# 4U rack storage drawer

**Who and why**
- For studios, venues and IT rooms that keep discs, leads and small gear in the equipment rack.
- Loose items now lie on shelves, fall about when the rack is moved, and can't be reached from the front.

**Goals**
- Store at least 90 disc cases (142 x 125 x 10.4 mm) upright, also when part full.
- Change to open storage without tools: at least 360 x 310 mm, for contents 140 mm high.
- Open and close with one hand; stay shut when the rack is wheeled about.
- Let a lead with a 35 mm plug reach the contents from behind.

**Fit**
- EIA-310, 19 inch, 4U: 482.6 mm wide, 177 mm high at most, fixings on 465.1 x 101.6 mm for 10-32 or M6 screws.
- Pass between posts 450 mm apart. Hang from the front posts only.
- At most 430 mm deep behind the posts' front face, and 12 mm in front of it, for a cabinet door.
- Install and remove from the front, with neighbours in place.

**Loads and use**
- 22.7 kg (50 lb) of contents, shut or fully open.
- Opens at least 320 mm.
- Release effort 15 N at most; withstands a 100 N pull where the hand takes hold.
- Mass 9 kg at most, empty, so that one person can hold it up to the rack.
- Indoors, dry, opened several times a day.
- Clean front: no fasteners showing except the rack screws.

**Making**
- 4,000 a year, by a sheet-metal shop.
- No press tools for sheet metal; hard tooling for small pieces only.
- Assembled by one person at a bench.

**Design reasoning**

**What the loads ask**

The worst case differs by part. Open, the slides carry 22.7 kg of contents and about 5.6 kg of drawer. Shut, the ears carry most: about 32.6 kg centred 180 mm behind them, so 320 N x 0.18 m = 58 N·m. The rear wants to sink, which presses the ears' upper ends on the posts and pulls on the lower screws. Over screw rows 101.6 mm apart, that is about 283 N on each lower screw.

**1. Three rows of cases, standing on their short edge**

- With the 125 mm side across the drawer, three rows fit in a tray 403 mm wide inside. Each row is 133.7 mm wide.
- With the 142 mm side across, three rows need 426 mm. Slides of 12.7 mm a side bring that to 451 mm, more than the rack opening. Two rows in the deepest tray the brief allows, about 412 mm, hold 78 cases. That misses 90.
- The tray is 370 mm deep inside. Its bays take 14, 9 and 12 cases a row; the latch costs the middle row two, which leaves 103.

**2. Ears that carry everything**

- The housing is one folded piece of 1.52 mm S235: top, sides, ears, front lip and 20 mm bottom returns.
- A lower screw sits 15.5 mm outside the wall: 283 N x 15.5 mm = 4.4 N·m. Over half the ear's height, 88 mm, that gives 130 MPa. S235 yields at 235 MPa, so a jolt of 1.8 times the weight would reach that: the jolts of a wheeled rack have to be measured, and the ears stiffened if they are worse. The 0.91 mm sheet used elsewhere would see about 360 MPa and yield.
- Four openings of 170 x 130 mm in the top save 1.05 kg. With a closed top the unit would weigh 9.9 kg even without its partition. The walls carry the load on edge, at about 4 MPa, and don't need the full top.
- The top also keeps the housing square. A 250 N sideways lean on the open drawer acts 417 mm in front of the front slide screws, and the rear ones sit 224 mm behind those: 250 x 417 / 224 = 465 N. Taken as a frame, the 37 mm strips beside the openings then see about 94 MPa and give 0.3 mm.
- A full floor between the returns would add 394 x 384 x 1.52 mm of steel, 1.8 kg. The tray already has a floor, so the housing stays open below.
- A 0.91 mm rear panel, flanged on four sides, ties the walls together behind, where they could otherwise spread and upset the slides.

**3. Slides that open by their full length**

- Two-member slides of this length open by about three quarters, some 267 mm. The brief asks for 320 mm.
- Three-member ball slides, 356 mm long, open 356 mm. A pair is rated at 45 kg, against 28.3 kg carried.
- They need 12.7 to 13.5 mm of side room. The sheet leaves 13.1 mm, and two coats of powder bring it to 12.9 mm. Only 0.2 mm is then left for the bends' scatter, which trial folds must show; if it is more, the tray must be narrower.
- Their screws have nuts outside the housing. Width over the screw tips is 444.6 mm, which passes the 450 mm opening.

**4. A tray of thin sheet with one stout wall**

- Floor, sides and back are one piece of 0.91 mm steel, to save mass. Rims of 12.5 mm at the sides and 10 mm at the back stiffen the top edge.
- The front is a separate 1.9 mm sheet, because the hand's pull arrives there. It is spot welded to the tray's front flanges and under its floor.

**5. A handle within 12 mm**

- A bow handle needs some 30 mm for fingers and would foul the door. A finger pocket that is also the latch stands 8.6 mm in front of the posts.
- A finger presses the pocket down 6 mm, then pulls behind its sill. The faceplate's cut-out stops the travel at both ends.
- The bezel in front and the runners behind are both wider than the cut-out. The latch is therefore two mouldings, joined through it by three screws.
- The visible half is PC-ABS. The bolt is acetal, since it slides on steel.
- The finger pulls about 21 mm below the upper screw, and the two lower screws sit 13 mm below it. At 100 N they share 100 x 21 / 13 = 160 N. On 6 mm of thread, 80 / (π x 2.2 x 6) = 1.9 MPa. The sill, taken as a cantilever, sees about 12 MPa. PC-ABS yields at about 50 MPa.

**6. Catching in spite of sheet-metal scatter**

- The bolt's nose stands 4 mm up behind the housing's lip, with 2.2 mm of play fore and aft. Bends, holes and slides are estimated to shift the height by 1.4 mm at worst, which leaves 2.6 mm of catch.
- The 6 mm travel clears the lip by 2 mm nominally.
- A 38-degree ramp lets the drawer latch by itself. The spring gives 9.3 N when the nose is 4 mm down, so the ramp asks 9.3 x tan 38° = 7 N before friction and the slides' detent.
- The spring has 9 active coils of 0.7 mm wire, 7 mm outside. At 0.93 N/mm it gives 6 N at rest and 11 N pressed.
- A folded guard keeps cases off the bolt, and its floor seats the spring.

**7. A front without fasteners**

- The faceplate is 2.28 mm aluminium, brushed and anodised. Six M4 studs clinch into blind seats 1.1 mm deep in its back, so nothing shows.
- It is 444 mm wide. It covers the housing's side edges and stops 5.5 mm short of the rack slots, so the rack screws can be reached with the drawer shut.
- It stops 2 mm before the ears, so the slides' bumpers end the stroke.

**8. A partition that lifts out**

- Two long and two cross dividers of 0.91 mm steel slot together and snap at each crossing. They stand on a loose rubber mat. The grid lifts out by hand once the drawer is off its slides: at full stroke, 13 mm of it is still under the housing's lip.
- Scallops in the cross dividers let fingers reach the cases.

**9. Leads that follow the drawer**

A grommet with a 44 mm bore in the tray's back faces a 200 x 80 mm window with rubber edge trim in the rear panel. Slots above each take cable ties.

A chafed mains lead could make the metal live, so an M4 earth stud is welded to the rear panel's back, and an M4 screw with a nut goes through the tray's, beside the grommet. Two earth leads come in the box; they aren't drawn. The tray's lead, 0.8 m with a plug, joins the screw to the stud: it needs about 0.5 m to reach in front of the rack when the drawer comes off. The rack's lead is 1.5 m: 0.4 m lets the housing's back come out in front, and 1.1 m is left to reach the rack's earth point.

**Making, at 4,000 a year**

- Steel pieces: laser cut, folded where needed, and powder coated. This needs no press tools, but it asks for one inside radius per sheet and reliefs where bends meet.
- Faceplate: cut from grained sheet, seats drilled flat, anodised.
- Latch and bolt: moulded in two-plate tools without side cores, so every recess opens along the pull.
- Mat: cut on a steel-rule die.
- Bought: slides, grommet, edge trim, studs, nuts, screws, rivets and earth leads. The spring is coiled to size.

**Assembly**

1. Spot weld the rear panel into the housing and the front to the tray. Weld the earth stud to the rear panel. Powder coat both, with the stud, the tray's earth hole and the metal round them masked, then fit the edge trim and the earth stud's nut.
2. Bolt the outer slide members into the housing. Rivet the inner members to the tray, low heads inside.
3. Press the studs into the faceplate, set it square on the tray, and tighten its four side nuts.
4. Put the latch through from the front and screw the bolt on from behind.
5. With the drawer face down, slip in the free spring. Slide the guard up onto the two middle studs, which loads the spring, and tighten its nuts.
6. Fit grommet, mat, the tray's earth screw with its nut, and partition. Push the drawer into the slides.

**Check against the brief**

| Target | Verdict |
|---|---|
| 90 cases, upright | Met when full: 103. Missed when part full: a lone 142 mm case can fall flat in the 146 mm front bays. Each row needs a movable stop, clipped to the top edge of a long divider, to hold up a part-full bay; its grip has to be tested |
| Open storage 360 x 310 x 140 mm | Met: 401 mm between rivet heads, 347 mm from latch guard to grommet, 157 mm from mat to lip |
| Tool-free change | Met, but awkward: the drawer must first come off its slides, by their levers, and its earth lead be unplugged |
| One hand; stays shut | One hand met by the latch; latching force, and hold when the loaded rack is wheeled about, to be tested |
| 35 mm plug | Met: 44 mm bore |
| Rack interface, 450 mm opening | Widths met: 482.6 mm, and 444.6 mm between posts. Height met: 176.5 mm bare, 176.6 mm with its coat. A housing of 177 mm bare would miss by 0.1 mm |
| Depth 430 mm, front 12 mm | Met: 394.3 mm, to the earth stud's tip, and 8.6 mm |
| Front removal | Met: press the slide levers, take off the drawer and unplug its earth lead, undo four screws, draw out the housing and undo the rack's earth lead |
| 22.7 kg | Slides met, at 28.3 kg of 45 kg; peak stress at the ear screws to be tested, and sag of the tray's 0.91 mm floor to be worked out |
| Opens 320 mm | Met: 356 mm |
| Release 15 N | Spring met, at 11 N; friction and the slides' detent to be tested |
| 100 N pull | Screws and sill met on the sums above; bolt and front wall to be tested |
| Mass 9 kg | Missed with the partition: about 9.9 kg. Not yet sure without it: 8.8 kg. Both include some 0.2 kg of powder but not the earth leads, and sheet 3% too thick would add 0.2 kg. A first unit must be weighed, and steel taken out if it is over |
| Clean front | Met: the studs' seats are blind, so only the four rack screws show |
| Indoors, several openings a day | Dry rooms met by powder, zinc and stainless steel. Life not shown: the slides' rated cycles must be had from their maker, and the latch run through as many |
| One person at a bench | Heaviest lift during assembly is the drawer, about 5.6 kg, and the finished unit is about 9.9 kg; a trial build has to show the rest |

Housing (2.8 kg) and tray (2.4 kg) make most of the mass. I keep the housing's gauge for the ears' sake, and save mass in its top instead.

Weak spots I accept, except the slides' and the earth lead's, which stay open:

- The rear 14 mm of the tray stays under the housing at full stroke. The last two cases in a full row come out only after the one in front of them.
- Stock slides are rated for vertical load. A 250 N sideways lean on the open drawer is estimated to bend their middle members for good. The loaded drawer could then drop, so stiffer slides must pass this lean in a test. These are often 19 mm thick, which takes 13 mm off the tray's width and still leaves room for three rows; their extra mass must come out of the sheet steel too.
- The front bays have only 0.5 mm to spare over 14 cases, and the middle rear bay 0.4 mm over 12, in front of the earth screw's head.
- There is no cable carrier. Whether the tray's earth lead can catch behind the closing drawer has to be tested; if it can, a carrier must be added.

The movable stops and the stiffer slides aren't in the model that follows yet, and both hold up its release. With its partition the unit still exceeds 9 kg: may that go in after hanging?

design.py (build123d, millimetres) builds the pieces and their assembly, and ends with product, the parts list, where each made piece names the folder of its shop programs. Its other words: bodies: what moves as one, the first standing still; joins: how the copies of a body hold; joints: a tree, each at 0 in the pose drawn; after: joints that move first; holds_by: the pair that keeps a setting, or hand, or load; flexible: thin and springy; stops: copies that meet at the end of a range; springs: their two ends; order: each copy with the way it comes from, and how far; show: about six seconds of the product at work; stands: false if it is held, hung or bolted down; mounted: what a wall, door or bench holds; set: formed after fitting; prop: only held or worked on; carries: the load of its use; yearly: how many are made in a year; spec: the ratings, loads, sizes and flows of such a product; tools: tool points with their payload.

FILE: design.py
"""4U rack storage drawer on ball slides, with a flush slam latch and a partition for disc cases."""

from math import cos, radians

from build123d import *


# Steel sheet: thickness, inside and outside bend radius
STOUT, STOUT_R = 1.9, 1.6  # 14 gauge: the tray front, which takes the pull on the latch
HEAVY, HEAVY_R = 1.52, 1.5  # 16 gauge: the housing
LIGHT, LIGHT_R = 0.91, 0.9  # 20 gauge: tray, rear panel, latch guard and dividers
STOUT_BEND, HEAVY_BEND, LIGHT_BEND = STOUT + STOUT_R, HEAVY + HEAVY_R, LIGHT + LIGHT_R
RELIEF, TIP_R = 1.6, 1
SCREW_D, SCREW_HOLE, CLOSE_HOLE = 4, 4.5, 4.3  # M4 and rivets; the close holes place the slides
SLIDE_GRID = 32  # hole pitch of stock ball slides

# Rack face: EIA-310, 19 inch, 4U, for 10-32 or M6 screws
RACK_W, RACK_H = 482.6, 176.5  # the coat adds 0.1, and 177 is the limit
RACK_HOLES, RACK_SLOT = (465.1, 101.6), (10, 6.8)

# Housing: y = 0 on the ears' front
HOUSING_W, HOUSING_D, EAR_H = 434, 387, 176
WALL_X = HOUSING_W / 2 - HEAVY  # inside of the sides
EAR_L = RACK_W / 2 - WALL_X
LIP_W, LIP_H = 425, 7.5
RETURN_W = 20  # bottom flanges
TOP_SLOT, TOP_SLOT_X, TOP_SLOT_Y = (9.5, 5.2), 190.5, 367
TOP_OPENING, TOP_PITCH, TOP_OPENING_Y = (170, 130, 12), (190, 150), 190  # four openings save 1.05 kg
HOUSING_SCREWS = [59 + n * SLIDE_GRID for n in (0, 7)]

# Rear panel
REAR_FIT = 0.2  # it slides into the housing, and the welding jig sets its depth
REAR_W, REAR_H = 2 * WALL_X - REAR_FIT, RACK_H - 2 * HEAVY - REAR_FIT
REAR_LAP, REAR_NOTCH = 14, 4  # spot-weld laps and their room at the corners
REAR_WINDOW = (200, 80, 12)  # lets cables follow the drawer
TRIM_WALL, TRIM_LEG = 1.2, 5  # rubber channel on the window's edge
REAR_Y = HOUSING_D - TRIM_WALL
TIE_SLOT, TIE_PITCH, TIE_RISE = (6, 2.5), 10, 14  # two slots for a cable tie over the window, and two over the grommet

# Tray and tray front: y = 0 on the faceplate's back
TRAY_W, TRAY_D, TRAY_BOTTOM, TRAY_TOP = 403, 370, 9, 165  # 368 deep to the grommet's lip
TRAY_X, TRAY_BACK, TRAY_H = TRAY_W / 2 + LIGHT, STOUT + TRAY_D + LIGHT, TRAY_TOP - TRAY_BOTTOM
FLOOR, TRAY_MIDDLE = TRAY_BOTTOM + LIGHT, STOUT + TRAY_D / 2
RIM, BACK_RIM = 12.5, 10  # flanges at the top and the front
CORNER = LIGHT_BEND + RELIEF  # relief where two bends meet
BACK_W = 2 * (TRAY_X - LIGHT_R)
TAB_L, TAB_H, TAB_R, TAB_Z = 25, 25, 3, (95, 143)  # rear corner tabs
RIVET_HEAD, RIVET_CURL = (7.5, 0.9), (6.5, 1)  # low heads inside the tray, which a case slides past
GROMMET_HOLE, GROMMET_Z = 50.8, 100
GROMMET_D, GROMMET_BORE, GROMMET_LIP = 56, 44, 2
FRONT_W, FRONT_BOTTOM = TRAY_W + 2 * RIM, TRAY_BOTTOM - STOUT
FRONT_LAP_W, FRONT_LAP = 400, 16  # spot-weld lap under the floor

# Faceplate
FACE_W, FACE_H, FACE_T, FACE_R = 444, 175.5, 2.28, 2.5
FOOT_W, FOOT_H, FOOT_R = 19, 2, 0.8
FACE_Z = 0.8  # its feet over the housing's underside: room for the loaded drawer to settle
FACE_GAP = 2  # to the ears when shut, so that the slides' bumpers end the stroke
SIDE_STUDS = [(x, z) for x in (-209, 209) for z in (58, 148)]
MIDDLE_STUDS = [(x, 148) for x in (-40, 40)]  # hold the latch guard, and the two plates that the latch runs on
STUDS = SIDE_STUDS + MIDDLE_STUDS
STUD_L, STUD_HOLE, STUD_SEAT_D, STUD_SEAT = 8, 5, 7.4, 1.1  # blind seat of an M4 concealed-head stud
STUD_HEAD = 7.48

# Earth points, M4: a weld stud on the rear panel's back beside the window, and a screw through the tray's back beside the grommet
EARTH_L, EARTH_REAR_X, EARTH_TRAY_X = 10, 125, 45

# Ball slides: 45.7 high, for a side room of 12.7 to 13.5
SLIDE_W, SLIDE_T = WALL_X - TRAY_X, 1.2
OUTER_H, MIDDLE_H, INNER_H = 45.7, 35, 24.5
OUTER_L, MIDDLE_L, INNER_L = 356, 325, 345
SLIDE_Y, SLIDE_Z = 5, 25  # clear of the housing's bottom flanges
INNER_HOLES = [35 + n * SLIDE_GRID for n in (0, 9)]
RIVETS = [FACE_GAP + SLIDE_Y + y for y in INNER_HOLES]
BALL_R, BALL_ROW, BALL_PLAY = 2.4, 130, 0.1
OUTER_RACE, INNER_RACE = (6, OUTER_H / 2 - SLIDE_T - BALL_PLAY - BALL_R), (8.2, 13.6)
LEVER_H = 10
SHOULDER, CROWN = 2.4, 4.6  # the middle member's web steps over the screw heads
STROKE, INNER_STROKE = 356, 184
MIDDLE_OUT = 57
OPEN = MIDDLE_OUT + INNER_STROKE
DRAWER_Y = -FACE_GAP - OPEN

# Latch: about the pocket's middle, z = 0 on the bezel's back, -z into the drawer
LATCH_Z, LATCH_TRAVEL, LATCH_PLAY = 141, 6, 0.3
LATCH_Y = -FACE_T - LATCH_PLAY
WALL, THIN_WALL, ROOT_R, DRAFT, RIB_DRAFT = 2, 1.5, 0.5, 2.5, 0.5
BEZEL_W, BEZEL_H, BEZEL_T, BEZEL_R, BEZEL_DROP = 50, 47, 2.5, 4, 3
POCKET_W, POCKET_H, POCKET_D, POCKET_R = 39.5, 22, 11.5, 1.2
WELL_W, WELL_H, WELL_Y = 38, 7, -12.3  # room for the fingertip behind the sill
BODY_W, BODY_H, BODY_D = POCKET_W + 2 * THIN_WALL, 30.2, POCKET_D + WALL  # runs in the cut-out
BODY_Y = POCKET_H / 2 + THIN_WALL - BODY_H / 2
BOSSES, BOSS_D, BOSS_END = [(-16.5, -5.5), (16.5, -5.5), (0, 7.5)], 4.6, -BODY_D - 6
PILOT_D, PILOT_L, CLEAR_D = 1.85, 6.7, 2.5  # for 2.2 tapping screws
CUTOUT_W, CUTOUT_H = BODY_W + 2 * LATCH_PLAY, BODY_H + LATCH_TRAVEL  # its ends stop the latch
CUTOUT_Z = LATCH_Z + BODY_Y - LATCH_TRAVEL / 2
FRONT_CUTOUT = (CUTOUT_W + 1.5, CUTOUT_H + 1.5)

# Latch bolt and spring, in the latch's frame
BOLT_RIM = LATCH_Y - STOUT - LATCH_PLAY  # the runners' face, just behind the tray front
FLANGE_W, FLANGE_H = 56, 46
FLANGE_Y = TRAY_TOP - LATCH_Z - FLANGE_H / 2
RUNNER_W, BOLT_FIT = 2.4, 0.2  # the runners bear beside the tray front's window
NOSE_W, NOSE_LAND, CORE_W, CORE_PITCH = 26, 0.8, 6.4, 7.8  # three cores leave a skin on the ramp
RAMP = 38  # degrees to the drawer's travel
CATCH, CATCH_PLAY = 4, 2.2  # behind the housing's lip; both take up the scatter of bends, holes and slides
NOSE_TOP, NOSE_FACE = RACK_H - LIP_H + CATCH - LATCH_Z, LATCH_Y - FACE_GAP - HEAVY - CATCH_PLAY
SPRING_D, SPRING_WIRE, SPRING_COILS, SPRING_FREE, SPRING_L = 7, 0.7, 9, 26, 20  # 6 N at rest, 11 N pressed
SPRING_TOP = -20
CHUTE_W, CHUTE_L, CHUTE_D, CHUTE_OUTSIDE, CHUTE_CLEAR = 8.5, 12.5, 8.4, 13, 0.4  # guides the spring

# Latch guard, in the tray's frame: keeps the contents off the bolt, and its floor is the spring's seat
GUARD_W, GUARD_D, GUARD_TOP, GUARD_SPAN = 61, 20.5, 155, 98  # takes the room of two cases
SPRING_Y, SEAT_Z = 6.2, LATCH_Z + SPRING_TOP - SPRING_L
GUARD_BOTTOM, SEAT_W, SEAT_L = SEAT_Z + LIGHT_R, GUARD_W - 2 * CORNER, GUARD_D - 0.4

# Mat and partition: three rows for disc cases of 142 x 125 x 10.4
CASE_W, CASE_T, CASE_H = 125, 10.4, 142
MAT_W, MAT_D, MAT_T, MAT_R = 400, 366, 1.5, 5
MAT_TOP = FLOOR + MAT_T
DIVIDER_PLAY, DIVIDER_R = 0.6, 3
LONG_H, CROSS_H = 112, 90
CROSSING_W, CROSSING_Z = 1.4, 70  # the slots meet high up, which leaves the cross divider's wings a deep root
FINGER_W = 2.5  # springy edge of the long divider's slot; a thumb on its tip undoes the snap
BARB, BARB_Z, BARB_LEAD, BARB_PLAY = 1, 6, 3.5, 0.1  # on the finger's tip
BARB_WINDOW = (2, 4)  # in the cross divider
SCALLOP_R, SHOULDER_R = 28.5, 6
ROW = (TRAY_W + LIGHT) / 3
CROSS_Y = (148.5, 244)  # bays of 14, 9 and 12 cases, and 12 behind the latch guard: 103 in all

ON_BASE = (Align.CENTER, Align.MIN)
STANDING, HANGING = (Align.CENTER, Align.CENTER, Align.MIN), (Align.CENTER, Align.CENTER, Align.MAX)


def bent_section(path, thickness=LIGHT, radius=LIGHT_R):
    """Section of a bent sheet along its middle line."""
    with BuildSketch() as section:
        with BuildLine():
            FilletPolyline(*path, radius=radius + thickness / 2)
        trace(line_width=thickness)
    return section.sketch


def flange(corner, root, leg, length, width, thickness=LIGHT, radius=LIGHT_R, tip=TIP_R):
    """A square bend with its leg. From the middle of the outside corner, root points into the sheet and leg along the flange."""
    middle = thickness / 2
    with BuildPart() as bend:
        with BuildSketch():
            add(bent_section([(radius + thickness + 1, middle), (middle, middle), (middle, length)], thickness, radius))
        extrude(amount=width / 2, both=True)
        fillet(bend.edges().filter_by(Axis.X).group_by(Axis.Y)[-1], tip)
    return Plane(corner, x_dir=root, z_dir=Vector(root).cross(Vector(leg))) * bend.part


def tie_slots(edge):
    """A pair of slots for a cable tie, over an opening's upper edge."""
    with BuildSketch() as slots:
        with Locations((0, edge + TIE_RISE)), GridLocations(TIE_PITCH, 0, 2, 1):
            SlotOverall(*TIE_SLOT, rotation=90)
    return slots.sketch


def make_housing():
    x, low, high = (HOUSING_W - HEAVY) / 2, HEAVY / 2, RACK_H - HEAVY / 2
    toe, front = HOUSING_W / 2 - RETURN_W, Plane.XZ.offset(-HEAVY_BEND)
    with BuildPart() as housing:
        with BuildSketch(front):
            add(bent_section([(-toe, low), (-x, low), (-x, high), (x, high), (x, low), (toe, low)], HEAVY, HEAVY_R))
        extrude(amount=HEAVY_BEND - HOUSING_D)
        add(flange((0, 0, RACK_H), (0, 1, 0), (0, 0, -1), LIP_H, LIP_W, HEAVY, HEAVY_R))
        for side in (-1, 1):
            add(flange((side * WALL_X, 0, EAR_H / 2), (0, 1, 0), (side, 0, 0), EAR_L, EAR_H, HEAVY, HEAVY_R))
        with BuildSketch(front):  # reliefs where the ears and the lip end
            Rectangle(HOUSING_W, 2 * (HEAVY_BEND + RELIEF))
            with Locations((-HOUSING_W / 2, RACK_H), (HOUSING_W / 2, RACK_H)):
                Rectangle(HOUSING_W - LIP_W, 2 * (HEAVY_BEND + RELIEF))
        extrude(amount=-RELIEF, mode=Mode.SUBTRACT)
        with BuildSketch(Plane.XZ):
            with Locations((0, RACK_H / 2)), GridLocations(*RACK_HOLES, 2, 2):
                SlotOverall(*RACK_SLOT)
        extrude(amount=-HEAVY, mode=Mode.SUBTRACT)
        with BuildSketch(Plane.XY.offset(RACK_H)):
            with Locations((-TOP_SLOT_X, TOP_SLOT_Y), (TOP_SLOT_X, TOP_SLOT_Y)):
                SlotOverall(*TOP_SLOT, rotation=90)
            with Locations((0, TOP_OPENING_Y)), GridLocations(*TOP_PITCH, 2, 2):
                RectangleRounded(*TOP_OPENING)
        extrude(amount=-HEAVY, mode=Mode.SUBTRACT)
        with BuildSketch(Plane.YZ):
            with Locations([(y, SLIDE_Z) for y in HOUSING_SCREWS]):
                Circle(CLOSE_HOLE / 2)
        extrude(amount=HOUSING_W, both=True, mode=Mode.SUBTRACT)
    return housing.part


def make_rear_panel():
    with BuildPart() as panel:
        with BuildSketch():
            Rectangle(REAR_W - 2 * LIGHT_BEND, REAR_H - 2 * LIGHT_BEND)
            RectangleRounded(*REAR_WINDOW, mode=Mode.SUBTRACT)
            add(tie_slots(REAR_WINDOW[1] / 2), mode=Mode.SUBTRACT)
        extrude(amount=LIGHT)
        for side in (-1, 1):
            add(flange((side * REAR_W / 2, 0, 0), (-side, 0, 0), (0, 0, 1), REAR_LAP, REAR_H - 2 * REAR_NOTCH))
            add(flange((0, side * REAR_H / 2, 0), (0, -side, 0), (0, 0, 1), REAR_LAP, REAR_W - 2 * REAR_NOTCH))
    return panel.part


def make_tray():
    x, low, high = TRAY_X - LIGHT / 2, TRAY_BOTTOM + LIGHT / 2, TRAY_TOP - LIGHT / 2
    start, end, back = STOUT + LIGHT_BEND, TRAY_BACK - LIGHT_BEND, TRAY_BACK - LIGHT / 2
    with BuildPart() as tray:
        with BuildSketch(Plane.XZ.offset(-start)):
            add(bent_section([(-FRONT_W / 2, high), (-x, high), (-x, low), (x, low), (x, high), (FRONT_W / 2, high)]))
        extrude(amount=start - end)
        with BuildSketch(Plane.YZ):
            add(bent_section([(end - RELIEF, low), (back, low), (back, high), (TRAY_BACK - LIGHT + BACK_RIM, high)]))
        extrude(amount=BACK_W / 2, both=True)
        with Locations((-TRAY_X, TRAY_BACK, TRAY_BOTTOM), (TRAY_X, TRAY_BACK, TRAY_BOTTOM)):
            Box(2 * CORNER, 2 * CORNER, 2 * CORNER, mode=Mode.SUBTRACT)
        for side in (-1, 1):
            add(flange((side * TRAY_W / 2, STOUT, TRAY_BOTTOM + TRAY_H / 2), (0, 1, 0), (side, 0, 0), RIM, TRAY_H - 2 * CORNER))
            for z in TAB_Z:  # spot welded to the sides
                add(flange((side * (TRAY_X + LIGHT), TRAY_BACK, z), (-side, 0, 0), (0, -1, 0), TAB_L, TAB_H, tip=TAB_R))
        with BuildSketch(Plane.YZ):
            with Locations([(y, SLIDE_Z) for y in RIVETS]):
                Circle(CLOSE_HOLE / 2)
        extrude(amount=TRAY_X, both=True, mode=Mode.SUBTRACT)
        with BuildSketch(Plane.XZ):
            with Locations(SIDE_STUDS):
                Circle(STUD_HOLE / 2)
            with Locations((0, GROMMET_Z)):
                Circle(GROMMET_HOLE / 2)
            add(tie_slots(GROMMET_Z + GROMMET_HOLE / 2))
            with Locations((EARTH_TRAY_X, GROMMET_Z)):
                Circle(SCREW_HOLE / 2)
        extrude(amount=-TRAY_BACK, mode=Mode.SUBTRACT)
    return tray.part


def make_tray_front():
    with BuildPart() as front:
        with BuildSketch(Plane.XZ):
            with Locations((0, FRONT_BOTTOM + STOUT_BEND)):
                RectangleRounded(FRONT_W, TRAY_TOP - FRONT_BOTTOM - STOUT_BEND, TIP_R, align=ON_BASE)
            with Locations(STUDS):
                Circle(SCREW_HOLE / 2, mode=Mode.SUBTRACT)
            with Locations((0, CUTOUT_Z)):
                RectangleRounded(*FRONT_CUTOUT, TIP_R, mode=Mode.SUBTRACT)
        extrude(amount=-STOUT)
        add(flange((0, 0, FRONT_BOTTOM), (0, 0, 1), (0, 1, 0), FRONT_LAP, FRONT_LAP_W, STOUT, STOUT_R))
    return front.part


def make_faceplate():
    with BuildPart() as face:
        with BuildSketch() as outline:
            with Locations((0, FACE_Z)):
                RectangleRounded(FACE_W, FACE_H, FACE_R, align=ON_BASE)
                Rectangle(FACE_W - 2 * FOOT_W, 2 * FOOT_H, mode=Mode.SUBTRACT)
            fillet(outline.vertices().sort_by_distance((0, 0, 0))[:4], FOOT_R)
            with Locations((0, CUTOUT_Z)):
                RectangleRounded(CUTOUT_W, CUTOUT_H, POCKET_R, mode=Mode.SUBTRACT)
        extrude(amount=FACE_T)
        with Locations(STUDS):
            Cylinder(STUD_SEAT_D / 2, STUD_SEAT, align=STANDING, mode=Mode.SUBTRACT)
    return face.part


def finger_pocket():
    with BuildPart() as pocket:
        with BuildSketch(Plane.XY.offset(BEZEL_T)):
            RectangleRounded(POCKET_W, POCKET_H, POCKET_R)
        extrude(amount=-BEZEL_T - POCKET_D, taper=DRAFT)
        fillet(pocket.edges().group_by(Axis.Z)[0], ROOT_R)
    return pocket.part


def make_latch():
    with BuildPart() as latch:
        with BuildSketch():
            with Locations((0, -BEZEL_DROP)):
                RectangleRounded(BEZEL_W, BEZEL_H, BEZEL_R)
        extrude(amount=BEZEL_T, taper=DRAFT)
        fillet(latch.edges().group_by(Axis.Z)[-1], TIP_R)
        with BuildSketch():
            with Locations((0, BODY_Y)):
                RectangleRounded(BODY_W, BODY_H, WALL)
        extrude(amount=-BODY_D, taper=DRAFT)
        fillet(latch.edges(Select.LAST).group_by(Axis.Z)[-1], LATCH_PLAY)
        with BuildSketch(Plane.XY.offset(-BODY_D)):
            with Locations(BOSSES):
                Circle(BOSS_D / 2)
        extrude(amount=BOSS_END + BODY_D, taper=RIB_DRAFT)
        fillet(latch.edges(Select.LAST).group_by(Axis.Z)[-1], ROOT_R)
        add(finger_pocket(), mode=Mode.SUBTRACT)
        with BuildPart(mode=Mode.SUBTRACT) as well:  # cored from behind, through the pocket's floor
            with BuildSketch(Plane.XY.offset(-BODY_D)):
                with Locations((0, WELL_Y)):
                    RectangleRounded(WELL_W, WELL_H, TIP_R)
            extrude(amount=BODY_D, taper=RIB_DRAFT)
            fillet(well.edges().group_by(Axis.Z)[-1], ROOT_R)
        with BuildSketch(Plane.XY.offset(BOSS_END)):
            with Locations(BOSSES):
                Circle(PILOT_D / 2)
        extrude(amount=PILOT_L, taper=RIB_DRAFT, mode=Mode.SUBTRACT)
    return latch.part


def over_ramp(drop=0):
    """What lies over the nose's ramp, or over a plane so far under it."""
    top = NOSE_TOP - drop / cos(radians(RAMP))
    with BuildPart() as room:
        with Locations(Pos(0, top, NOSE_FACE - NOSE_LAND) * Rot(-RAMP, 0, 0)):
            Box(2 * NOSE_W, NOSE_W, 2 * NOSE_W, align=(Align.CENTER, Align.MIN, Align.CENTER))
    return room.part


def bolt_outside():
    """The bolt before it is cored: ramped nose, cap, running flange and spring chute."""
    parting = Plane.XY.offset(NOSE_FACE)
    with BuildPart() as bolt:
        with BuildSketch(parting):
            Rectangle(NOSE_W, NOSE_TOP, align=ON_BASE)
        extrude(amount=BOSS_END - NOSE_FACE, taper=RIB_DRAFT)
        add(over_ramp(), mode=Mode.SUBTRACT)
        with BuildPart() as cap:
            with BuildSketch(parting):
                with Locations((0, BODY_Y)):
                    RectangleRounded(BODY_W + 2 * WALL, BODY_H + 2 * WALL, 2 * WALL)
            extrude(amount=BOSS_END - WALL - NOSE_FACE, taper=DRAFT)
            fillet(cap.edges().group_by(Axis.Z)[0], WALL)
            with BuildSketch(parting):
                with Locations((0, FLANGE_Y)):
                    RectangleRounded(FLANGE_W, FLANGE_H, WALL)
            extrude(amount=WALL, taper=DRAFT)
            fillet(cap.faces().filter_by(Plane.XY).sort_by(Axis.Z)[1].inner_wires()[0].edges(), WALL / 2)
        with BuildSketch(parting):
            with Locations((0, FLANGE_Y)), GridLocations(FLANGE_W - RUNNER_W, 0, 2, 1):
                SlotOverall(FLANGE_H - WALL, RUNNER_W, rotation=90)
        extrude(amount=BOLT_RIM - NOSE_FACE, taper=DRAFT)
        with BuildSketch(parting) as chute:
            with Locations((0, SPRING_TOP - CHUTE_L)):
                Rectangle(CHUTE_OUTSIDE, CHUTE_L - SPRING_TOP, align=ON_BASE)
        extrude(amount=BOLT_RIM - CHUTE_D - WALL - NOSE_FACE, taper=DRAFT)
        extrude(chute.sketch, amount=BOLT_RIM - CHUTE_CLEAR - NOSE_FACE, taper=DRAFT)
    return bolt.part

def make_latch_bolt():
    rim = Plane.XY.offset(BOLT_RIM)
    with BuildPart() as bolt:
        add(bolt_outside())
        with BuildSketch():  # the latch bears on this room's lower wall, straight over the spring
            with Locations((0, BODY_Y - BODY_H / 2)):
                RectangleRounded(BODY_W + 2 * BOLT_FIT, BODY_H + BOLT_FIT, WALL, align=ON_BASE)
        extrude(amount=BOSS_END, taper=DRAFT, mode=Mode.SUBTRACT)
        fillet(bolt.edges(Select.LAST).group_by(Axis.Z)[0], ROOT_R)
        with BuildSketch(rim):
            with Locations((0, SPRING_TOP - CHUTE_L)):
                Rectangle(CHUTE_W, 2 * CHUTE_L)
        extrude(amount=-CHUTE_D, taper=RIB_DRAFT, mode=Mode.SUBTRACT)
        fillet(bolt.edges(Select.LAST).filter_by(Axis.Y).group_by(Axis.Z)[0], WALL / 2)
        with BuildPart(mode=Mode.SUBTRACT):  # cores the nose
            with BuildSketch(rim):
                with Locations((0, BODY_Y + BODY_H / 2 + THIN_WALL)), GridLocations(CORE_PITCH, 0, 3, 1):
                    RectangleRounded(CORE_W, NOSE_TOP, ROOT_R, align=ON_BASE)
            extrude(amount=BOSS_END + WALL - BOLT_RIM, taper=RIB_DRAFT)
            add(over_ramp(WALL), mode=Mode.SUBTRACT)
        with Locations([(x, y, BOSS_END) for x, y in BOSSES]):
            Hole(CLEAR_D / 2)
    return bolt.part


def make_latch_guard():
    x, foot, back = (GUARD_W - LIGHT) / 2, STOUT + LIGHT / 2, STOUT + GUARD_D - LIGHT / 2
    with BuildPart() as guard:
        with BuildSketch(Plane.XY.offset(GUARD_BOTTOM)):
            add(bent_section([(-GUARD_SPAN / 2, foot), (-x, foot), (-x, back), (x, back), (x, foot), (GUARD_SPAN / 2, foot)]))
        extrude(amount=GUARD_TOP - GUARD_BOTTOM)
        fillet(guard.edges().filter_by(Axis.Y).filter_by(lambda edge: abs(edge.center().X) > GUARD_SPAN / 2 - 1), TAB_R)
        add(flange((0, STOUT + GUARD_D, SEAT_Z - LIGHT), (0, 0, 1), (0, -1, 0), SEAT_L, SEAT_W))
        with BuildSketch(Plane.XZ):  # open slots: it slides up onto the studs, and so loads the spring
            for x, z in MIDDLE_STUDS:
                SlotCenterPoint((x, GUARD_TOP), (x, z), STUD_HOLE)
        extrude(amount=-STOUT - LIGHT, mode=Mode.SUBTRACT)
    return guard.part


def make_latch_spring():
    with BuildPart() as spring:
        Cylinder(SPRING_D / 2, SPRING_L, align=STANDING)
        Hole(SPRING_D / 2 - SPRING_WIRE)
    return spring.part

def make_mat():
    with BuildPart() as mat:
        with BuildSketch():
            RectangleRounded(MAT_W, MAT_D, MAT_R)
        extrude(amount=MAT_T)
    return mat.part


def make_long_divider():
    with BuildPart() as divider:
        with BuildSketch():
            with Locations((TRAY_MIDDLE, 0)):
                RectangleRounded(TRAY_D - 2 * DIVIDER_PLAY, LONG_H, DIVIDER_R, align=ON_BASE)
            with Locations([(y, 0) for y in CROSS_Y]):
                with Locations((0, 0), (CROSSING_W + FINGER_W, 0)):
                    SlotCenterToCenter(2 * CROSSING_Z, CROSSING_W, rotation=90, mode=Mode.SUBTRACT)
                with Locations((CROSSING_W / 2, BARB_Z)):
                    Polygon((0, -BARB_LEAD), (0, 0), (-BARB, 0), align=None)
        extrude(amount=LIGHT / 2, both=True)
    return divider.part


def make_cross_divider():
    with BuildPart() as divider:
        with BuildSketch() as outline:
            RectangleRounded(TRAY_W - 2 * DIVIDER_PLAY, CROSS_H, DIVIDER_R, align=ON_BASE)
            with Locations((0, CROSS_H)), GridLocations(ROW, 0, 3, 1):
                Circle(SCALLOP_R, mode=Mode.SUBTRACT)
            fillet(outline.vertices().group_by(Axis.Y)[-1].sort_by(Axis.X)[1:-1], SHOULDER_R)
            with Locations((0, CROSS_H)), GridLocations(ROW, 0, 2, 1):
                SlotCenterToCenter(2 * (CROSS_H - CROSSING_Z), CROSSING_W, rotation=90, mode=Mode.SUBTRACT)
            fillet(outline.vertices().group_by(Axis.Y)[-1].filter_by(lambda v: abs(abs(v.X) - ROW / 2) < CROSSING_W), DIVIDER_R)
            with Locations((0, BARB_Z + BARB_PLAY)), GridLocations(ROW, 0, 2, 1):
                Rectangle(*BARB_WINDOW, align=(Align.CENTER, Align.MAX), mode=Mode.SUBTRACT)
        extrude(amount=LIGHT / 2, both=True)
    return divider.part


# Bought parts. A slide member runs along y from its front end, with x = 0 on the housing's wall.
def races(race):
    return Locations(race, (race[0], -race[1]))


def make_slide_outer():
    with BuildPart() as member:
        with BuildSketch(Plane.XZ):
            RectangleRounded(OUTER_RACE[0], 2 * (OUTER_RACE[1] + SLIDE_T), SLIDE_T, align=(Align.MIN, Align.CENTER))
            with races(OUTER_RACE):
                Circle(BALL_R + BALL_PLAY + SLIDE_T)
                Circle(BALL_R + BALL_PLAY, mode=Mode.SUBTRACT)
            with Locations((SLIDE_T, 0)):
                Rectangle(SLIDE_W, 2 * OUTER_RACE[1], align=(Align.MIN, Align.CENTER), mode=Mode.SUBTRACT)
        extrude(amount=-OUTER_L)
        with BuildSketch():  # rear bumper, stepped for the middle and the inner member
            with Locations((0, OUTER_L)):
                Rectangle(CROWN, OUTER_L - MIDDLE_L, align=(Align.MIN, Align.MAX))
                Rectangle(SLIDE_W - SLIDE_T, OUTER_L - INNER_L, align=(Align.MIN, Align.MAX))
        extrude(amount=INNER_H / 2, both=True)
        with BuildSketch(Plane.XZ.offset(STROKE - INNER_STROKE + BALL_ROW - MIDDLE_L)):  # front stops of the ball rows
            with races((OUTER_RACE[0], OUTER_RACE[1] + BALL_R)):
                Circle(SLIDE_T)
        extrude(amount=BALL_R)
        with BuildSketch(Plane.YZ):
            with Locations([(y - SLIDE_Y, 0) for y in HOUSING_SCREWS]):
                Circle(SCREW_HOLE / 2)
        extrude(amount=SLIDE_T, mode=Mode.SUBTRACT)
    return member.part


def make_slide_middle():
    edge = (MIDDLE_H - SLIDE_T) / 2
    half = [(11, edge - 1), (SHOULDER, edge), (SHOULDER, 10), (CROWN, 7)]
    with BuildPart() as member:
        with BuildSketch(Plane.XZ):
            add(bent_section(half + [(x, -z) for x, z in reversed(half)], SLIDE_T))
        extrude(amount=-MIDDLE_L)
        for race, y in ((INNER_RACE, BALL_R), (OUTER_RACE, MIDDLE_L - BALL_ROW)):  # rows of balls in their retainers
            with BuildSketch(Plane.XZ.offset(-y)):
                with races(race):
                    Circle(BALL_R)
            extrude(amount=-BALL_ROW)
        with Locations((CROWN, 0, 0)):  # stop tab
            Box(4, SLIDE_T, 12, align=(Align.MIN, Align.MIN, Align.CENTER))
        with BuildSketch(Plane.YZ):
            with Locations((21, 0)):
                Circle(3)
            with Locations((HOUSING_SCREWS[0] - SLIDE_Y + MIDDLE_OUT, 0)):  # way to the front screw
                Circle(4.5)
        extrude(amount=SLIDE_W, mode=Mode.SUBTRACT)
        with Locations((0, 11, -10.5)):  # lance that stops the ball retainer
            Box(2 * CROWN + SLIDE_T, 5, 8, mode=Mode.SUBTRACT)
    return member.part


def make_slide_inner():
    with BuildPart() as member:
        with BuildSketch(Plane.XZ):
            with Locations((SLIDE_W, 0)):
                RectangleRounded(7.2, INNER_H, 1.5, align=(Align.MAX, Align.CENTER))
            with Locations((SLIDE_W - SLIDE_T, 0)):
                RectangleRounded(SLIDE_W, 20, 1, align=(Align.MAX, Align.CENTER), mode=Mode.SUBTRACT)
            with races(INNER_RACE):
                Circle(BALL_R + BALL_PLAY, mode=Mode.SUBTRACT)
        extrude(amount=-INNER_L)
        with BuildSketch(Plane.YZ):
            with Locations([(y, 0) for y in INNER_HOLES]):
                Circle(SCREW_HOLE / 2)
        extrude(amount=SLIDE_W, mode=Mode.SUBTRACT)
    return member.part


def make_slide_lever():
    """Springy catch on the inner member: it meets the stop tab, and lets the drawer off when its tail is pressed."""
    web, hook = SLIDE_W - 1.5 * SLIDE_T, INNER_STROKE + 1.5 * SLIDE_T
    with BuildPart() as lever:
        with BuildSketch():
            add(bent_section([(web - 1.6, hook - 15), (web - 1.6, hook), (web - 4.2, hook), (web - 4.2, hook + 3), (web, hook + 40), (web, hook + 55)], SLIDE_T, 0.2))
        extrude(amount=LEVER_H / 2, both=True)
    return lever.part


def make_grommet():
    with BuildPart() as grommet:
        Cylinder(GROMMET_D / 2, LIGHT + 2 * GROMMET_LIP)
        Hole(GROMMET_BORE / 2)
        fillet(grommet.edges().filter_by(GeomType.CIRCLE), 1.5)
        with BuildSketch():
            Circle(GROMMET_D)
            Circle(GROMMET_HOLE / 2, mode=Mode.SUBTRACT)
        extrude(amount=LIGHT / 2, both=True, mode=Mode.SUBTRACT)
    return grommet.part


def make_edge_trim():
    width, height, radius = REAR_WINDOW
    with BuildPart() as trim:
        with BuildSketch():
            RectangleRounded(width + 2 * TRIM_LEG, height + 2 * TRIM_LEG, radius + TRIM_LEG)
            RectangleRounded(width - 2 * TRIM_WALL, height - 2 * TRIM_WALL, radius - TRIM_WALL, mode=Mode.SUBTRACT)
        extrude(amount=LIGHT / 2 + TRIM_WALL, both=True)
        with BuildSketch():
            Rectangle(REAR_W, REAR_H)
            RectangleRounded(*REAR_WINDOW, mode=Mode.SUBTRACT)
        extrude(amount=LIGHT / 2, both=True, mode=Mode.SUBTRACT)
    return trim.part


def make_screw(d, length, head_d, head_h):
    with BuildPart() as screw:
        Cylinder(head_d / 2, head_h, align=STANDING)
        fillet(screw.edges().sort_by(Axis.Z)[-1], 0.7 * head_h)
        Cylinder(d / 2, length, align=HANGING)
    return screw.part


def make_rivet():
    """Semi-tubular rivet as set, through the tray's wall and the inner member."""
    with BuildPart() as rivet:
        Cylinder(RIVET_HEAD[0] / 2, RIVET_HEAD[1], align=STANDING)
        chamfer(rivet.edges().sort_by(Axis.Z)[-1], RIVET_HEAD[1] - 0.1, 2)
        Cylinder(SCREW_D / 2, LIGHT + SLIDE_T, align=HANGING)
        with Locations((0, 0, -LIGHT - SLIDE_T)):
            Cylinder(RIVET_CURL[0] / 2, RIVET_CURL[1], align=HANGING)
            fillet(rivet.edges().sort_by(Axis.Z)[0], 0.7 * RIVET_CURL[1])
            Cylinder(SCREW_D / 3, RIVET_CURL[1], align=HANGING, mode=Mode.SUBTRACT)
    return rivet.part


def make_nut():
    with BuildPart() as nut:
        Cylinder(4.75, 0.9, align=STANDING)
        with BuildSketch():
            RegularPolygon(3.5, 6, major_radius=False)
        extrude(amount=4.6)
        Hole(SCREW_D / 2)
    return nut.part


def make_stud():
    with BuildPart() as stud:
        Cylinder(STUD_HEAD / 2, STUD_SEAT, align=HANGING)
        Cylinder(SCREW_D / 2, STUD_L, align=STANDING)
    return stud.part


def make_earth_stud():
    with BuildPart() as stud:
        Cylinder(SCREW_D / 2, EARTH_L, align=STANDING)
    return stud.part


def make_disc_case():
    with BuildPart() as case:
        Box(CASE_W, CASE_T, CASE_H, align=(Align.CENTER, Align.MIN, Align.MIN))
        fillet(case.edges().filter_by(Axis.X).group_by(Axis.Z)[-1], TIP_R)
    return case.part


FORWARD, BACKWARD, INWARD, OUTWARD = Rot(90, 0, 0), Rot(-90, 0, 0), Rot(0, 90, 0), Rot(0, -90, 0)
DRAWER = Pos(0, DRAWER_Y, 0)
EARTHS = [Pos(EARTH_REAR_X, REAR_Y, RACK_H / 2), DRAWER * Pos(EARTH_TRAY_X, TRAY_BACK, GROMMET_Z)]
LATCH = DRAWER * Pos(0, LATCH_Y, LATCH_Z) * FORWARD
SLIDES = [Pos(-WALL_X, 0, SLIDE_Z), Pos(WALL_X, 0, SLIDE_Z) * Rot(0, 180, 0)]
STACKS = [(-ROW, CROSS_Y[1] + LIGHT / 2, 3), (-3, STOUT + GUARD_D, 4), (ROW - 3, CROSS_Y[0] - LIGHT / 2 - 3 * CASE_T, 3), (ROW, CROSS_Y[1] + LIGHT / 2, 1)]
CASES = [(x, y + n * CASE_T) for x, y, count in STACKS for n in range(count)]

if __name__ == "__main__":
    outer, middle, inner, lever = make_slide_outer(), make_slide_middle(), make_slide_inner(), make_slide_lever()
    long_divider, cross_divider, case, earth_stud = make_long_divider(), make_cross_divider(), make_disc_case(), make_earth_stud()
    screw, latch_screw, nut, stud, rivet = make_screw(SCREW_D, 8, 7.6, 2.2), make_screw(2.2, 8, 4.2, 1.8), make_nut(), make_stud(), make_rivet()
    assembly = Compound(children=[
        Location() * make_housing(),  # Housing-1
        Pos(0, REAR_Y, RACK_H / 2) * FORWARD * make_rear_panel(),  # Rear panel-1
        Pos(0, REAR_Y - LIGHT / 2, RACK_H / 2) * FORWARD * make_edge_trim(),  # Edge trim-1
        DRAWER * make_tray(),  # Tray-1
        DRAWER * make_tray_front(),  # Tray front-1
        DRAWER * FORWARD * make_faceplate(),  # Faceplate-1
        LATCH * make_latch(),  # Latch-1
        LATCH * make_latch_bolt(),  # Latch bolt-1
        DRAWER * Pos(0, SPRING_Y, SEAT_Z) * make_latch_spring(),  # Latch spring-1
        DRAWER * make_latch_guard(),  # Latch guard-1
        DRAWER * Pos(0, TRAY_MIDDLE, FLOOR) * make_mat(),  # Mat-1
        DRAWER * Pos(0, TRAY_BACK - LIGHT / 2, GROMMET_Z) * FORWARD * make_grommet(),  # Grommet-1
        *[DRAWER * Pos(x, 0, MAT_TOP) * Plane.YZ.location * long_divider for x in (-ROW / 2, ROW / 2)],  # Long divider
        *[DRAWER * Pos(0, y, MAT_TOP) * FORWARD * cross_divider for y in CROSS_Y],  # Cross divider
        *[at * Pos(0, SLIDE_Y, 0) * outer for at in SLIDES],  # Slide outer
        *[at * Pos(0, SLIDE_Y - MIDDLE_OUT, 0) * middle for at in SLIDES],  # Slide middle
        *[at * Pos(0, SLIDE_Y - OPEN, 0) * inner for at in SLIDES],  # Slide inner
        *[at * Pos(0, SLIDE_Y - OPEN, 0) * lever for at in SLIDES],  # Slide lever
        *[at * Pos(SLIDE_T, y, 0) * INWARD * screw for at in SLIDES for y in HOUSING_SCREWS],  # Slide screw
        *[at * Pos(0, -LIGHT, 0) * FORWARD * screw for at in EARTHS[1:]],  # Slide screw
        *[DRAWER * at * Pos(SLIDE_W + LIGHT, y, 0) * INWARD * rivet for at in SLIDES for y in RIVETS],  # Rivet
        *[at * Pos(-HEAVY, y, 0) * OUTWARD * nut for at in SLIDES for y in HOUSING_SCREWS],  # Nut
        *[DRAWER * Pos(x, STOUT + LIGHT, z) * BACKWARD * nut for x, z in STUDS],  # Nut
        *[at * BACKWARD * nut for at in EARTHS],  # Nut
        *[DRAWER * Pos(x, 0, z) * BACKWARD * stud for x, z in STUDS],  # Stud
        *[at * BACKWARD * earth_stud for at in EARTHS[:1]],  # Earth stud
        *[LATCH * Pos(x, y, BOSS_END - WALL) * Rot(180, 0, 0) * latch_screw for x, y in BOSSES],  # Latch screw
        *[DRAWER * Pos(x, y, MAT_TOP) * case for x, y in CASES],  # Disc case
    ])


def copies(name, first, last):
    return [f"{name}-{n}" for n in range(first, last + 1)]


def put(names, way, travel):
    return {"put": names, "from": way, "travel": travel}


def middles(at):
    return {"left slide": at, "right slide": at}


LEFT, RIGHT, FRONT, REAR, BELOW, ABOVE = [-1, 0, 0], [1, 0, 0], [0, -1, 0], [0, 1, 0], [0, 0, -1], [0, 0, 1]
DIVIDERS, DISC_CASES = copies("Long divider", 1, 2) + copies("Cross divider", 1, 2), copies("Disc case", 1, len(CASES))
PAINTED = {"material": "steel DC01", "finish": "#35373b paint"}  # black powder
SLIDE = {"bought": "three-member ball slide 45.7 x 12.7 x 356, full extension, stops, hold-in detent and release lever, 45 kg a pair", "material": "steel", "finish": "zinc steel"}

product = {
    "name": "4U rack storage drawer",
    "yearly": 4000,
    "pieces": {
        "Housing": {"folder": "housing", **PAINTED, "material": "mild steel S235"},  # its ears carry the whole unit
        "Rear panel": {"folder": "rear_panel", **PAINTED},
        "Tray": {"folder": "tray", **PAINTED},
        "Tray front": {"folder": "tray_front", **PAINTED},
        "Faceplate": {"folder": "faceplate", "material": "aluminium 5052-H32", "finish": "#4a4c50 anodised"},  # black, and brushed along x
        "Latch": {"folder": "latch", "material": "PC-ABS", "finish": "#38393c plastic"},
        "Latch bolt": {"folder": "latch_bolt", "material": "acetal (POM)", "finish": "black plastic"},
        "Latch spring": {"folder": "latch_spring", "material": "stainless steel 304", "finish": "stainless steel"},
        "Latch guard": {"folder": "latch_guard", **PAINTED},
        "Mat": {"folder": "mat", "material": "rubber", "finish": "black rubber"},
        "Long divider": {"folder": "long_divider", **PAINTED, "finish": "black paint"},
        "Cross divider": {"folder": "cross_divider", **PAINTED, "finish": "black paint"},
        "Slide outer": {**SLIDE, "grams": 170},
        "Slide middle": {**SLIDE, "grams": 170},
        "Slide inner": {**SLIDE, "grams": 110},
        "Slide lever": {**SLIDE, "material": "acetal (POM)", "finish": "black plastic", "grams": 1, "flexible": True},
        "Grommet": {"bought": "rubber grommet for a hole of 50.8", "material": "rubber", "finish": "black rubber", "grams": 5},
        "Edge trim": {"bought": "rubber U-channel edge trim for 1 mm sheet, 540 long", "material": "rubber", "finish": "black rubber", "grams": 10},
        "Slide screw": {"bought": "ISO7380 M4x8", "finish": "zinc steel"},
        "Rivet": {"bought": "semi-tubular rivet 4 x 4.5, low head", "material": "steel", "finish": "zinc steel", "grams": 0.6, "set": True},
        "Latch screw": {"bought": "TAPPING 2.2x8"},
        "Nut": {"bought": "serrated flange lock nut M4", "material": "steel", "finish": "zinc steel", "grams": 1.2,
                "threads": [{"male": False, "d": SCREW_D, "pitch": 0.7, "from": [0, 0, 0], "to": [0, 0, 4.6]}]},
        "Stud": {"bought": "concealed-head self-clinching stud M4x8, knurled", "material": "stainless steel", "finish": "stainless steel", "grams": 1.2,
                 "threads": [{"male": True, "d": SCREW_D, "pitch": 0.7, "from": [0, 0, 0], "to": [0, 0, STUD_L]}]},
        "Earth stud": {"bought": "weld stud M4x10, for capacitor-discharge welding", "material": "stainless steel", "finish": "stainless steel", "grams": 1,
                       "threads": [{"male": True, "d": SCREW_D, "pitch": 0.7, "from": [0, 0, 0], "to": [0, 0, EARTH_L]}]},
        "Disc case": {"bought": "disc case 142 x 125 x 10.4", "material": "PS", "finish": "#b9b7c6 plastic", "grams": 95, "prop": True},  # clear, with disc and inlays
    },
    "bodies": {
        "frame": ["Housing-1"],
        "left middle member": ["Slide middle-1"],
        "right middle member": ["Slide middle-2"],
        "drawer": ["Tray-1", "Tray front-1", "Faceplate-1", "Latch spring-1", "Latch guard-1", "Mat-1", "Grommet-1", *DIVIDERS, *DISC_CASES,
                   *copies("Slide inner", 1, 2), *copies("Slide lever", 1, 2), *copies("Rivet", 1, 4), *copies("Nut", 5, 10), *copies("Stud", 1, 6),
                   "Slide screw-5", "Nut-12"],  # the tray's earth screw is a fifth slide screw
        "latch": ["Latch-1", "Latch bolt-1", *copies("Latch screw", 1, 3)],
    },
    "joins": [
        ["Rear panel-1", "Housing-1", "weld"],  # spot welds
        ["Earth stud-1", "Rear panel-1", "weld"],
        ["Tray front-1", "Tray-1", "weld"],  # spot welds; the tray's four rear tabs are spot welded to its own sides too
        *[[name, "Faceplate-1", "press"] for name in copies("Stud", 1, 6)],  # clinched: the aluminium flows into a groove in the head
        *[[f"Rivet-{n}", f"Slide inner-{(n + 1) // 2}", "stake"] for n in range(1, 5)],
        ["Grommet-1", "Tray-1", "snap"],
        ["Edge trim-1", "Rear panel-1", "snap"],  # pushed over the edge, which its lips grip
        ["Mat-1", "Tray-1", "rests"],
        *[[name, "Mat-1", "rests"] for name in DIVIDERS],
        *[[long, cross, "snap"] for long in DIVIDERS[:2] for cross in DIVIDERS[2:]],
    ],
    "joints": [
        # One pull works all three slides: the drawer runs on both middle members, and its two levers draw them out together
        {"name": "left slide", "type": "slide", "on": "frame", "moves": "left middle member", "at": [-WALL_X, SLIDE_Y, SLIDE_Z], "axis": FRONT,
         "range": [-MIDDLE_OUT, STROKE - OPEN], "after": {"right slide": STROKE - OPEN}},
        {"name": "right slide", "type": "slide", "on": "frame", "moves": "right middle member", "at": [WALL_X, SLIDE_Y, SLIDE_Z], "axis": FRONT,
         "range": [-MIDDLE_OUT, STROKE - OPEN], "after": {"drawer": -MIDDLE_OUT}},
        # The latch holds only the shut drawer, which otherwise runs free; past the end of this range it comes off with both levers pressed
        {"name": "drawer", "type": "slide", "on": "left middle member", "moves": "drawer", "at": [0, SLIDE_Y - MIDDLE_OUT, SLIDE_Z], "axis": FRONT,
         "range": [-INNER_STROKE, 0], "after": {**middles(-MIDDLE_OUT), "latch": LATCH_TRAVEL}, "holds_by": ["Latch bolt-1", "Housing-1"]},
        {"name": "latch", "type": "slide", "on": "drawer", "moves": "latch", "at": [0, DRAWER_Y, LATCH_Z], "axis": [0, 0, -1], "range": [0, LATCH_TRAVEL]},
    ],
    "stops": [
        *[{"joint": f"{side} slide", "at": at, "between": [f"Slide middle-{n}", f"Slide outer-{n}"]}
          for n, side in ((1, "left"), (2, "right")) for at in (-MIDDLE_OUT, STROKE - OPEN)],
        {"joint": "drawer", "at": -INNER_STROKE, "between": ["Slide inner-1", "Slide outer-1"]},
        {"joint": "drawer", "at": 0, "between": ["Slide lever-1", "Slide middle-1"]},
        {"joint": "latch", "at": 0, "between": ["Latch-1", "Faceplate-1"]},
        {"joint": "latch", "at": LATCH_TRAVEL, "between": ["Latch-1", "Faceplate-1"]},
    ],

    "springs": [{"copy": "Latch spring-1", "from": ["drawer", [0, DRAWER_Y + SPRING_Y, SEAT_Z]], "to": ["latch", [0, DRAWER_Y + SPRING_Y, SEAT_Z + SPRING_L]]}],
    "order": [
        {"put": ["Housing-1"]},
        put(["Rear panel-1"], REAR, 20),
        put(["Earth stud-1"], REAR, 15),
        put(["Edge trim-1"], REAR, 10),
        put(["Nut-11"], REAR, 15),
        put(copies("Slide outer", 1, 2) + copies("Slide middle", 1, 2), FRONT, 380),
        put(copies("Slide screw", 1, 2), RIGHT, 25),
        put(copies("Slide screw", 3, 4), LEFT, 25),
        put(copies("Nut", 1, 2), LEFT, 10),
        put(copies("Nut", 3, 4), RIGHT, 10),
        {"group": "face", "steps": [{"put": ["Faceplate-1"]}, put(copies("Stud", 1, 6), REAR, 10)]},
        {"group": "partition", "steps": [{"put": ["Cross divider-1"]}, put(["Long divider-1"], ABOVE, 100), put(["Cross divider-2"], BELOW, 100), put(["Long divider-2"], ABOVE, 100)]},
        {"group": "drawer", "steps": [
            {"put": ["Tray-1"]},
            put(["Tray front-1"], FRONT, 20),
            put(["Slide inner-1", "Slide lever-1"], LEFT, 20),
            put(["Slide inner-2", "Slide lever-2"], RIGHT, 20),
            put(copies("Rivet", 1, 2), RIGHT, 10),
            put(copies("Rivet", 3, 4), LEFT, 10),
            put(["Mat-1"], ABOVE, 170),
            put(["@face"], FRONT, 20),
            put(copies("Nut", 5, 8), REAR, 10),
            put(["Latch-1"], FRONT, 25),
            put(["Latch bolt-1"], REAR, 25),
            put(copies("Latch screw", 1, 3), REAR, 10),
            {"put": ["Latch spring-1"], "path": [[0, 0, -20], [0, 20, 0]]},  # at its free length, into the chute's open end, with the drawer face down
            {"put": ["Latch guard-1"], "path": [[0, 0, -15], [0, 30, 0]]},
            put(copies("Nut", 9, 10), REAR, 10),
            put(["Grommet-1"], REAR, 10),
            put(["Slide screw-5"], FRONT, 25),
            put(["Nut-12"], REAR, 10),
            put(["@partition"], ABOVE, 170),
            *[put([name], ABOVE, 170) for name in DISC_CASES]]},  # the user puts these in later
        put(["@drawer"], FRONT, 200),
    ],
    "show": [
        {"move": {**middles(-MIDDLE_OUT), "drawer": 20 - INNER_STROKE}, "seconds": 1.2},
        {"move": {"drawer": 4 - INNER_STROKE, "latch": LATCH_TRAVEL}, "seconds": 0.3},  # the lip cams the latch down, by the catch's 4 only
        {"move": {"drawer": -INNER_STROKE}, "seconds": 0.2},
        {"move": {"latch": 0}, "seconds": 0.3},
        {"move": {"latch": LATCH_TRAVEL}, "seconds": 0.8},
        {"move": {"drawer": 0}, "seconds": 1.1},
        {"move": {**middles(STROKE - OPEN), "latch": 0}, "seconds": 1.1},
        {"move": middles(0), "seconds": 1},
    ],
    "carries": [{"on": ["Tray-1"], "newtons": 223}],
    "stands": False,
    "mounted": ["Housing-1"],  # by the four slots of its ears alone
    "spec": {
        "size": [RACK_W, None, RACK_H],
        "mates": [["Housing-1", "rack 19 4U"]],
        "swap": {"pull": FRONT, "grip": "Latch-1", "release": "latch", "tools": True},  # the latch opens the drawer; the unit leaves the rack after four rack screws
        "rated_kg": 22.7,
        "loads": [{"on": "Latch-1", "newtons": 100, "way": FRONT}, {"on": "Tray-1", "newtons": 250, "way": RIGHT}],  # two fingertips' pull; a lean on the open drawer
    },
}
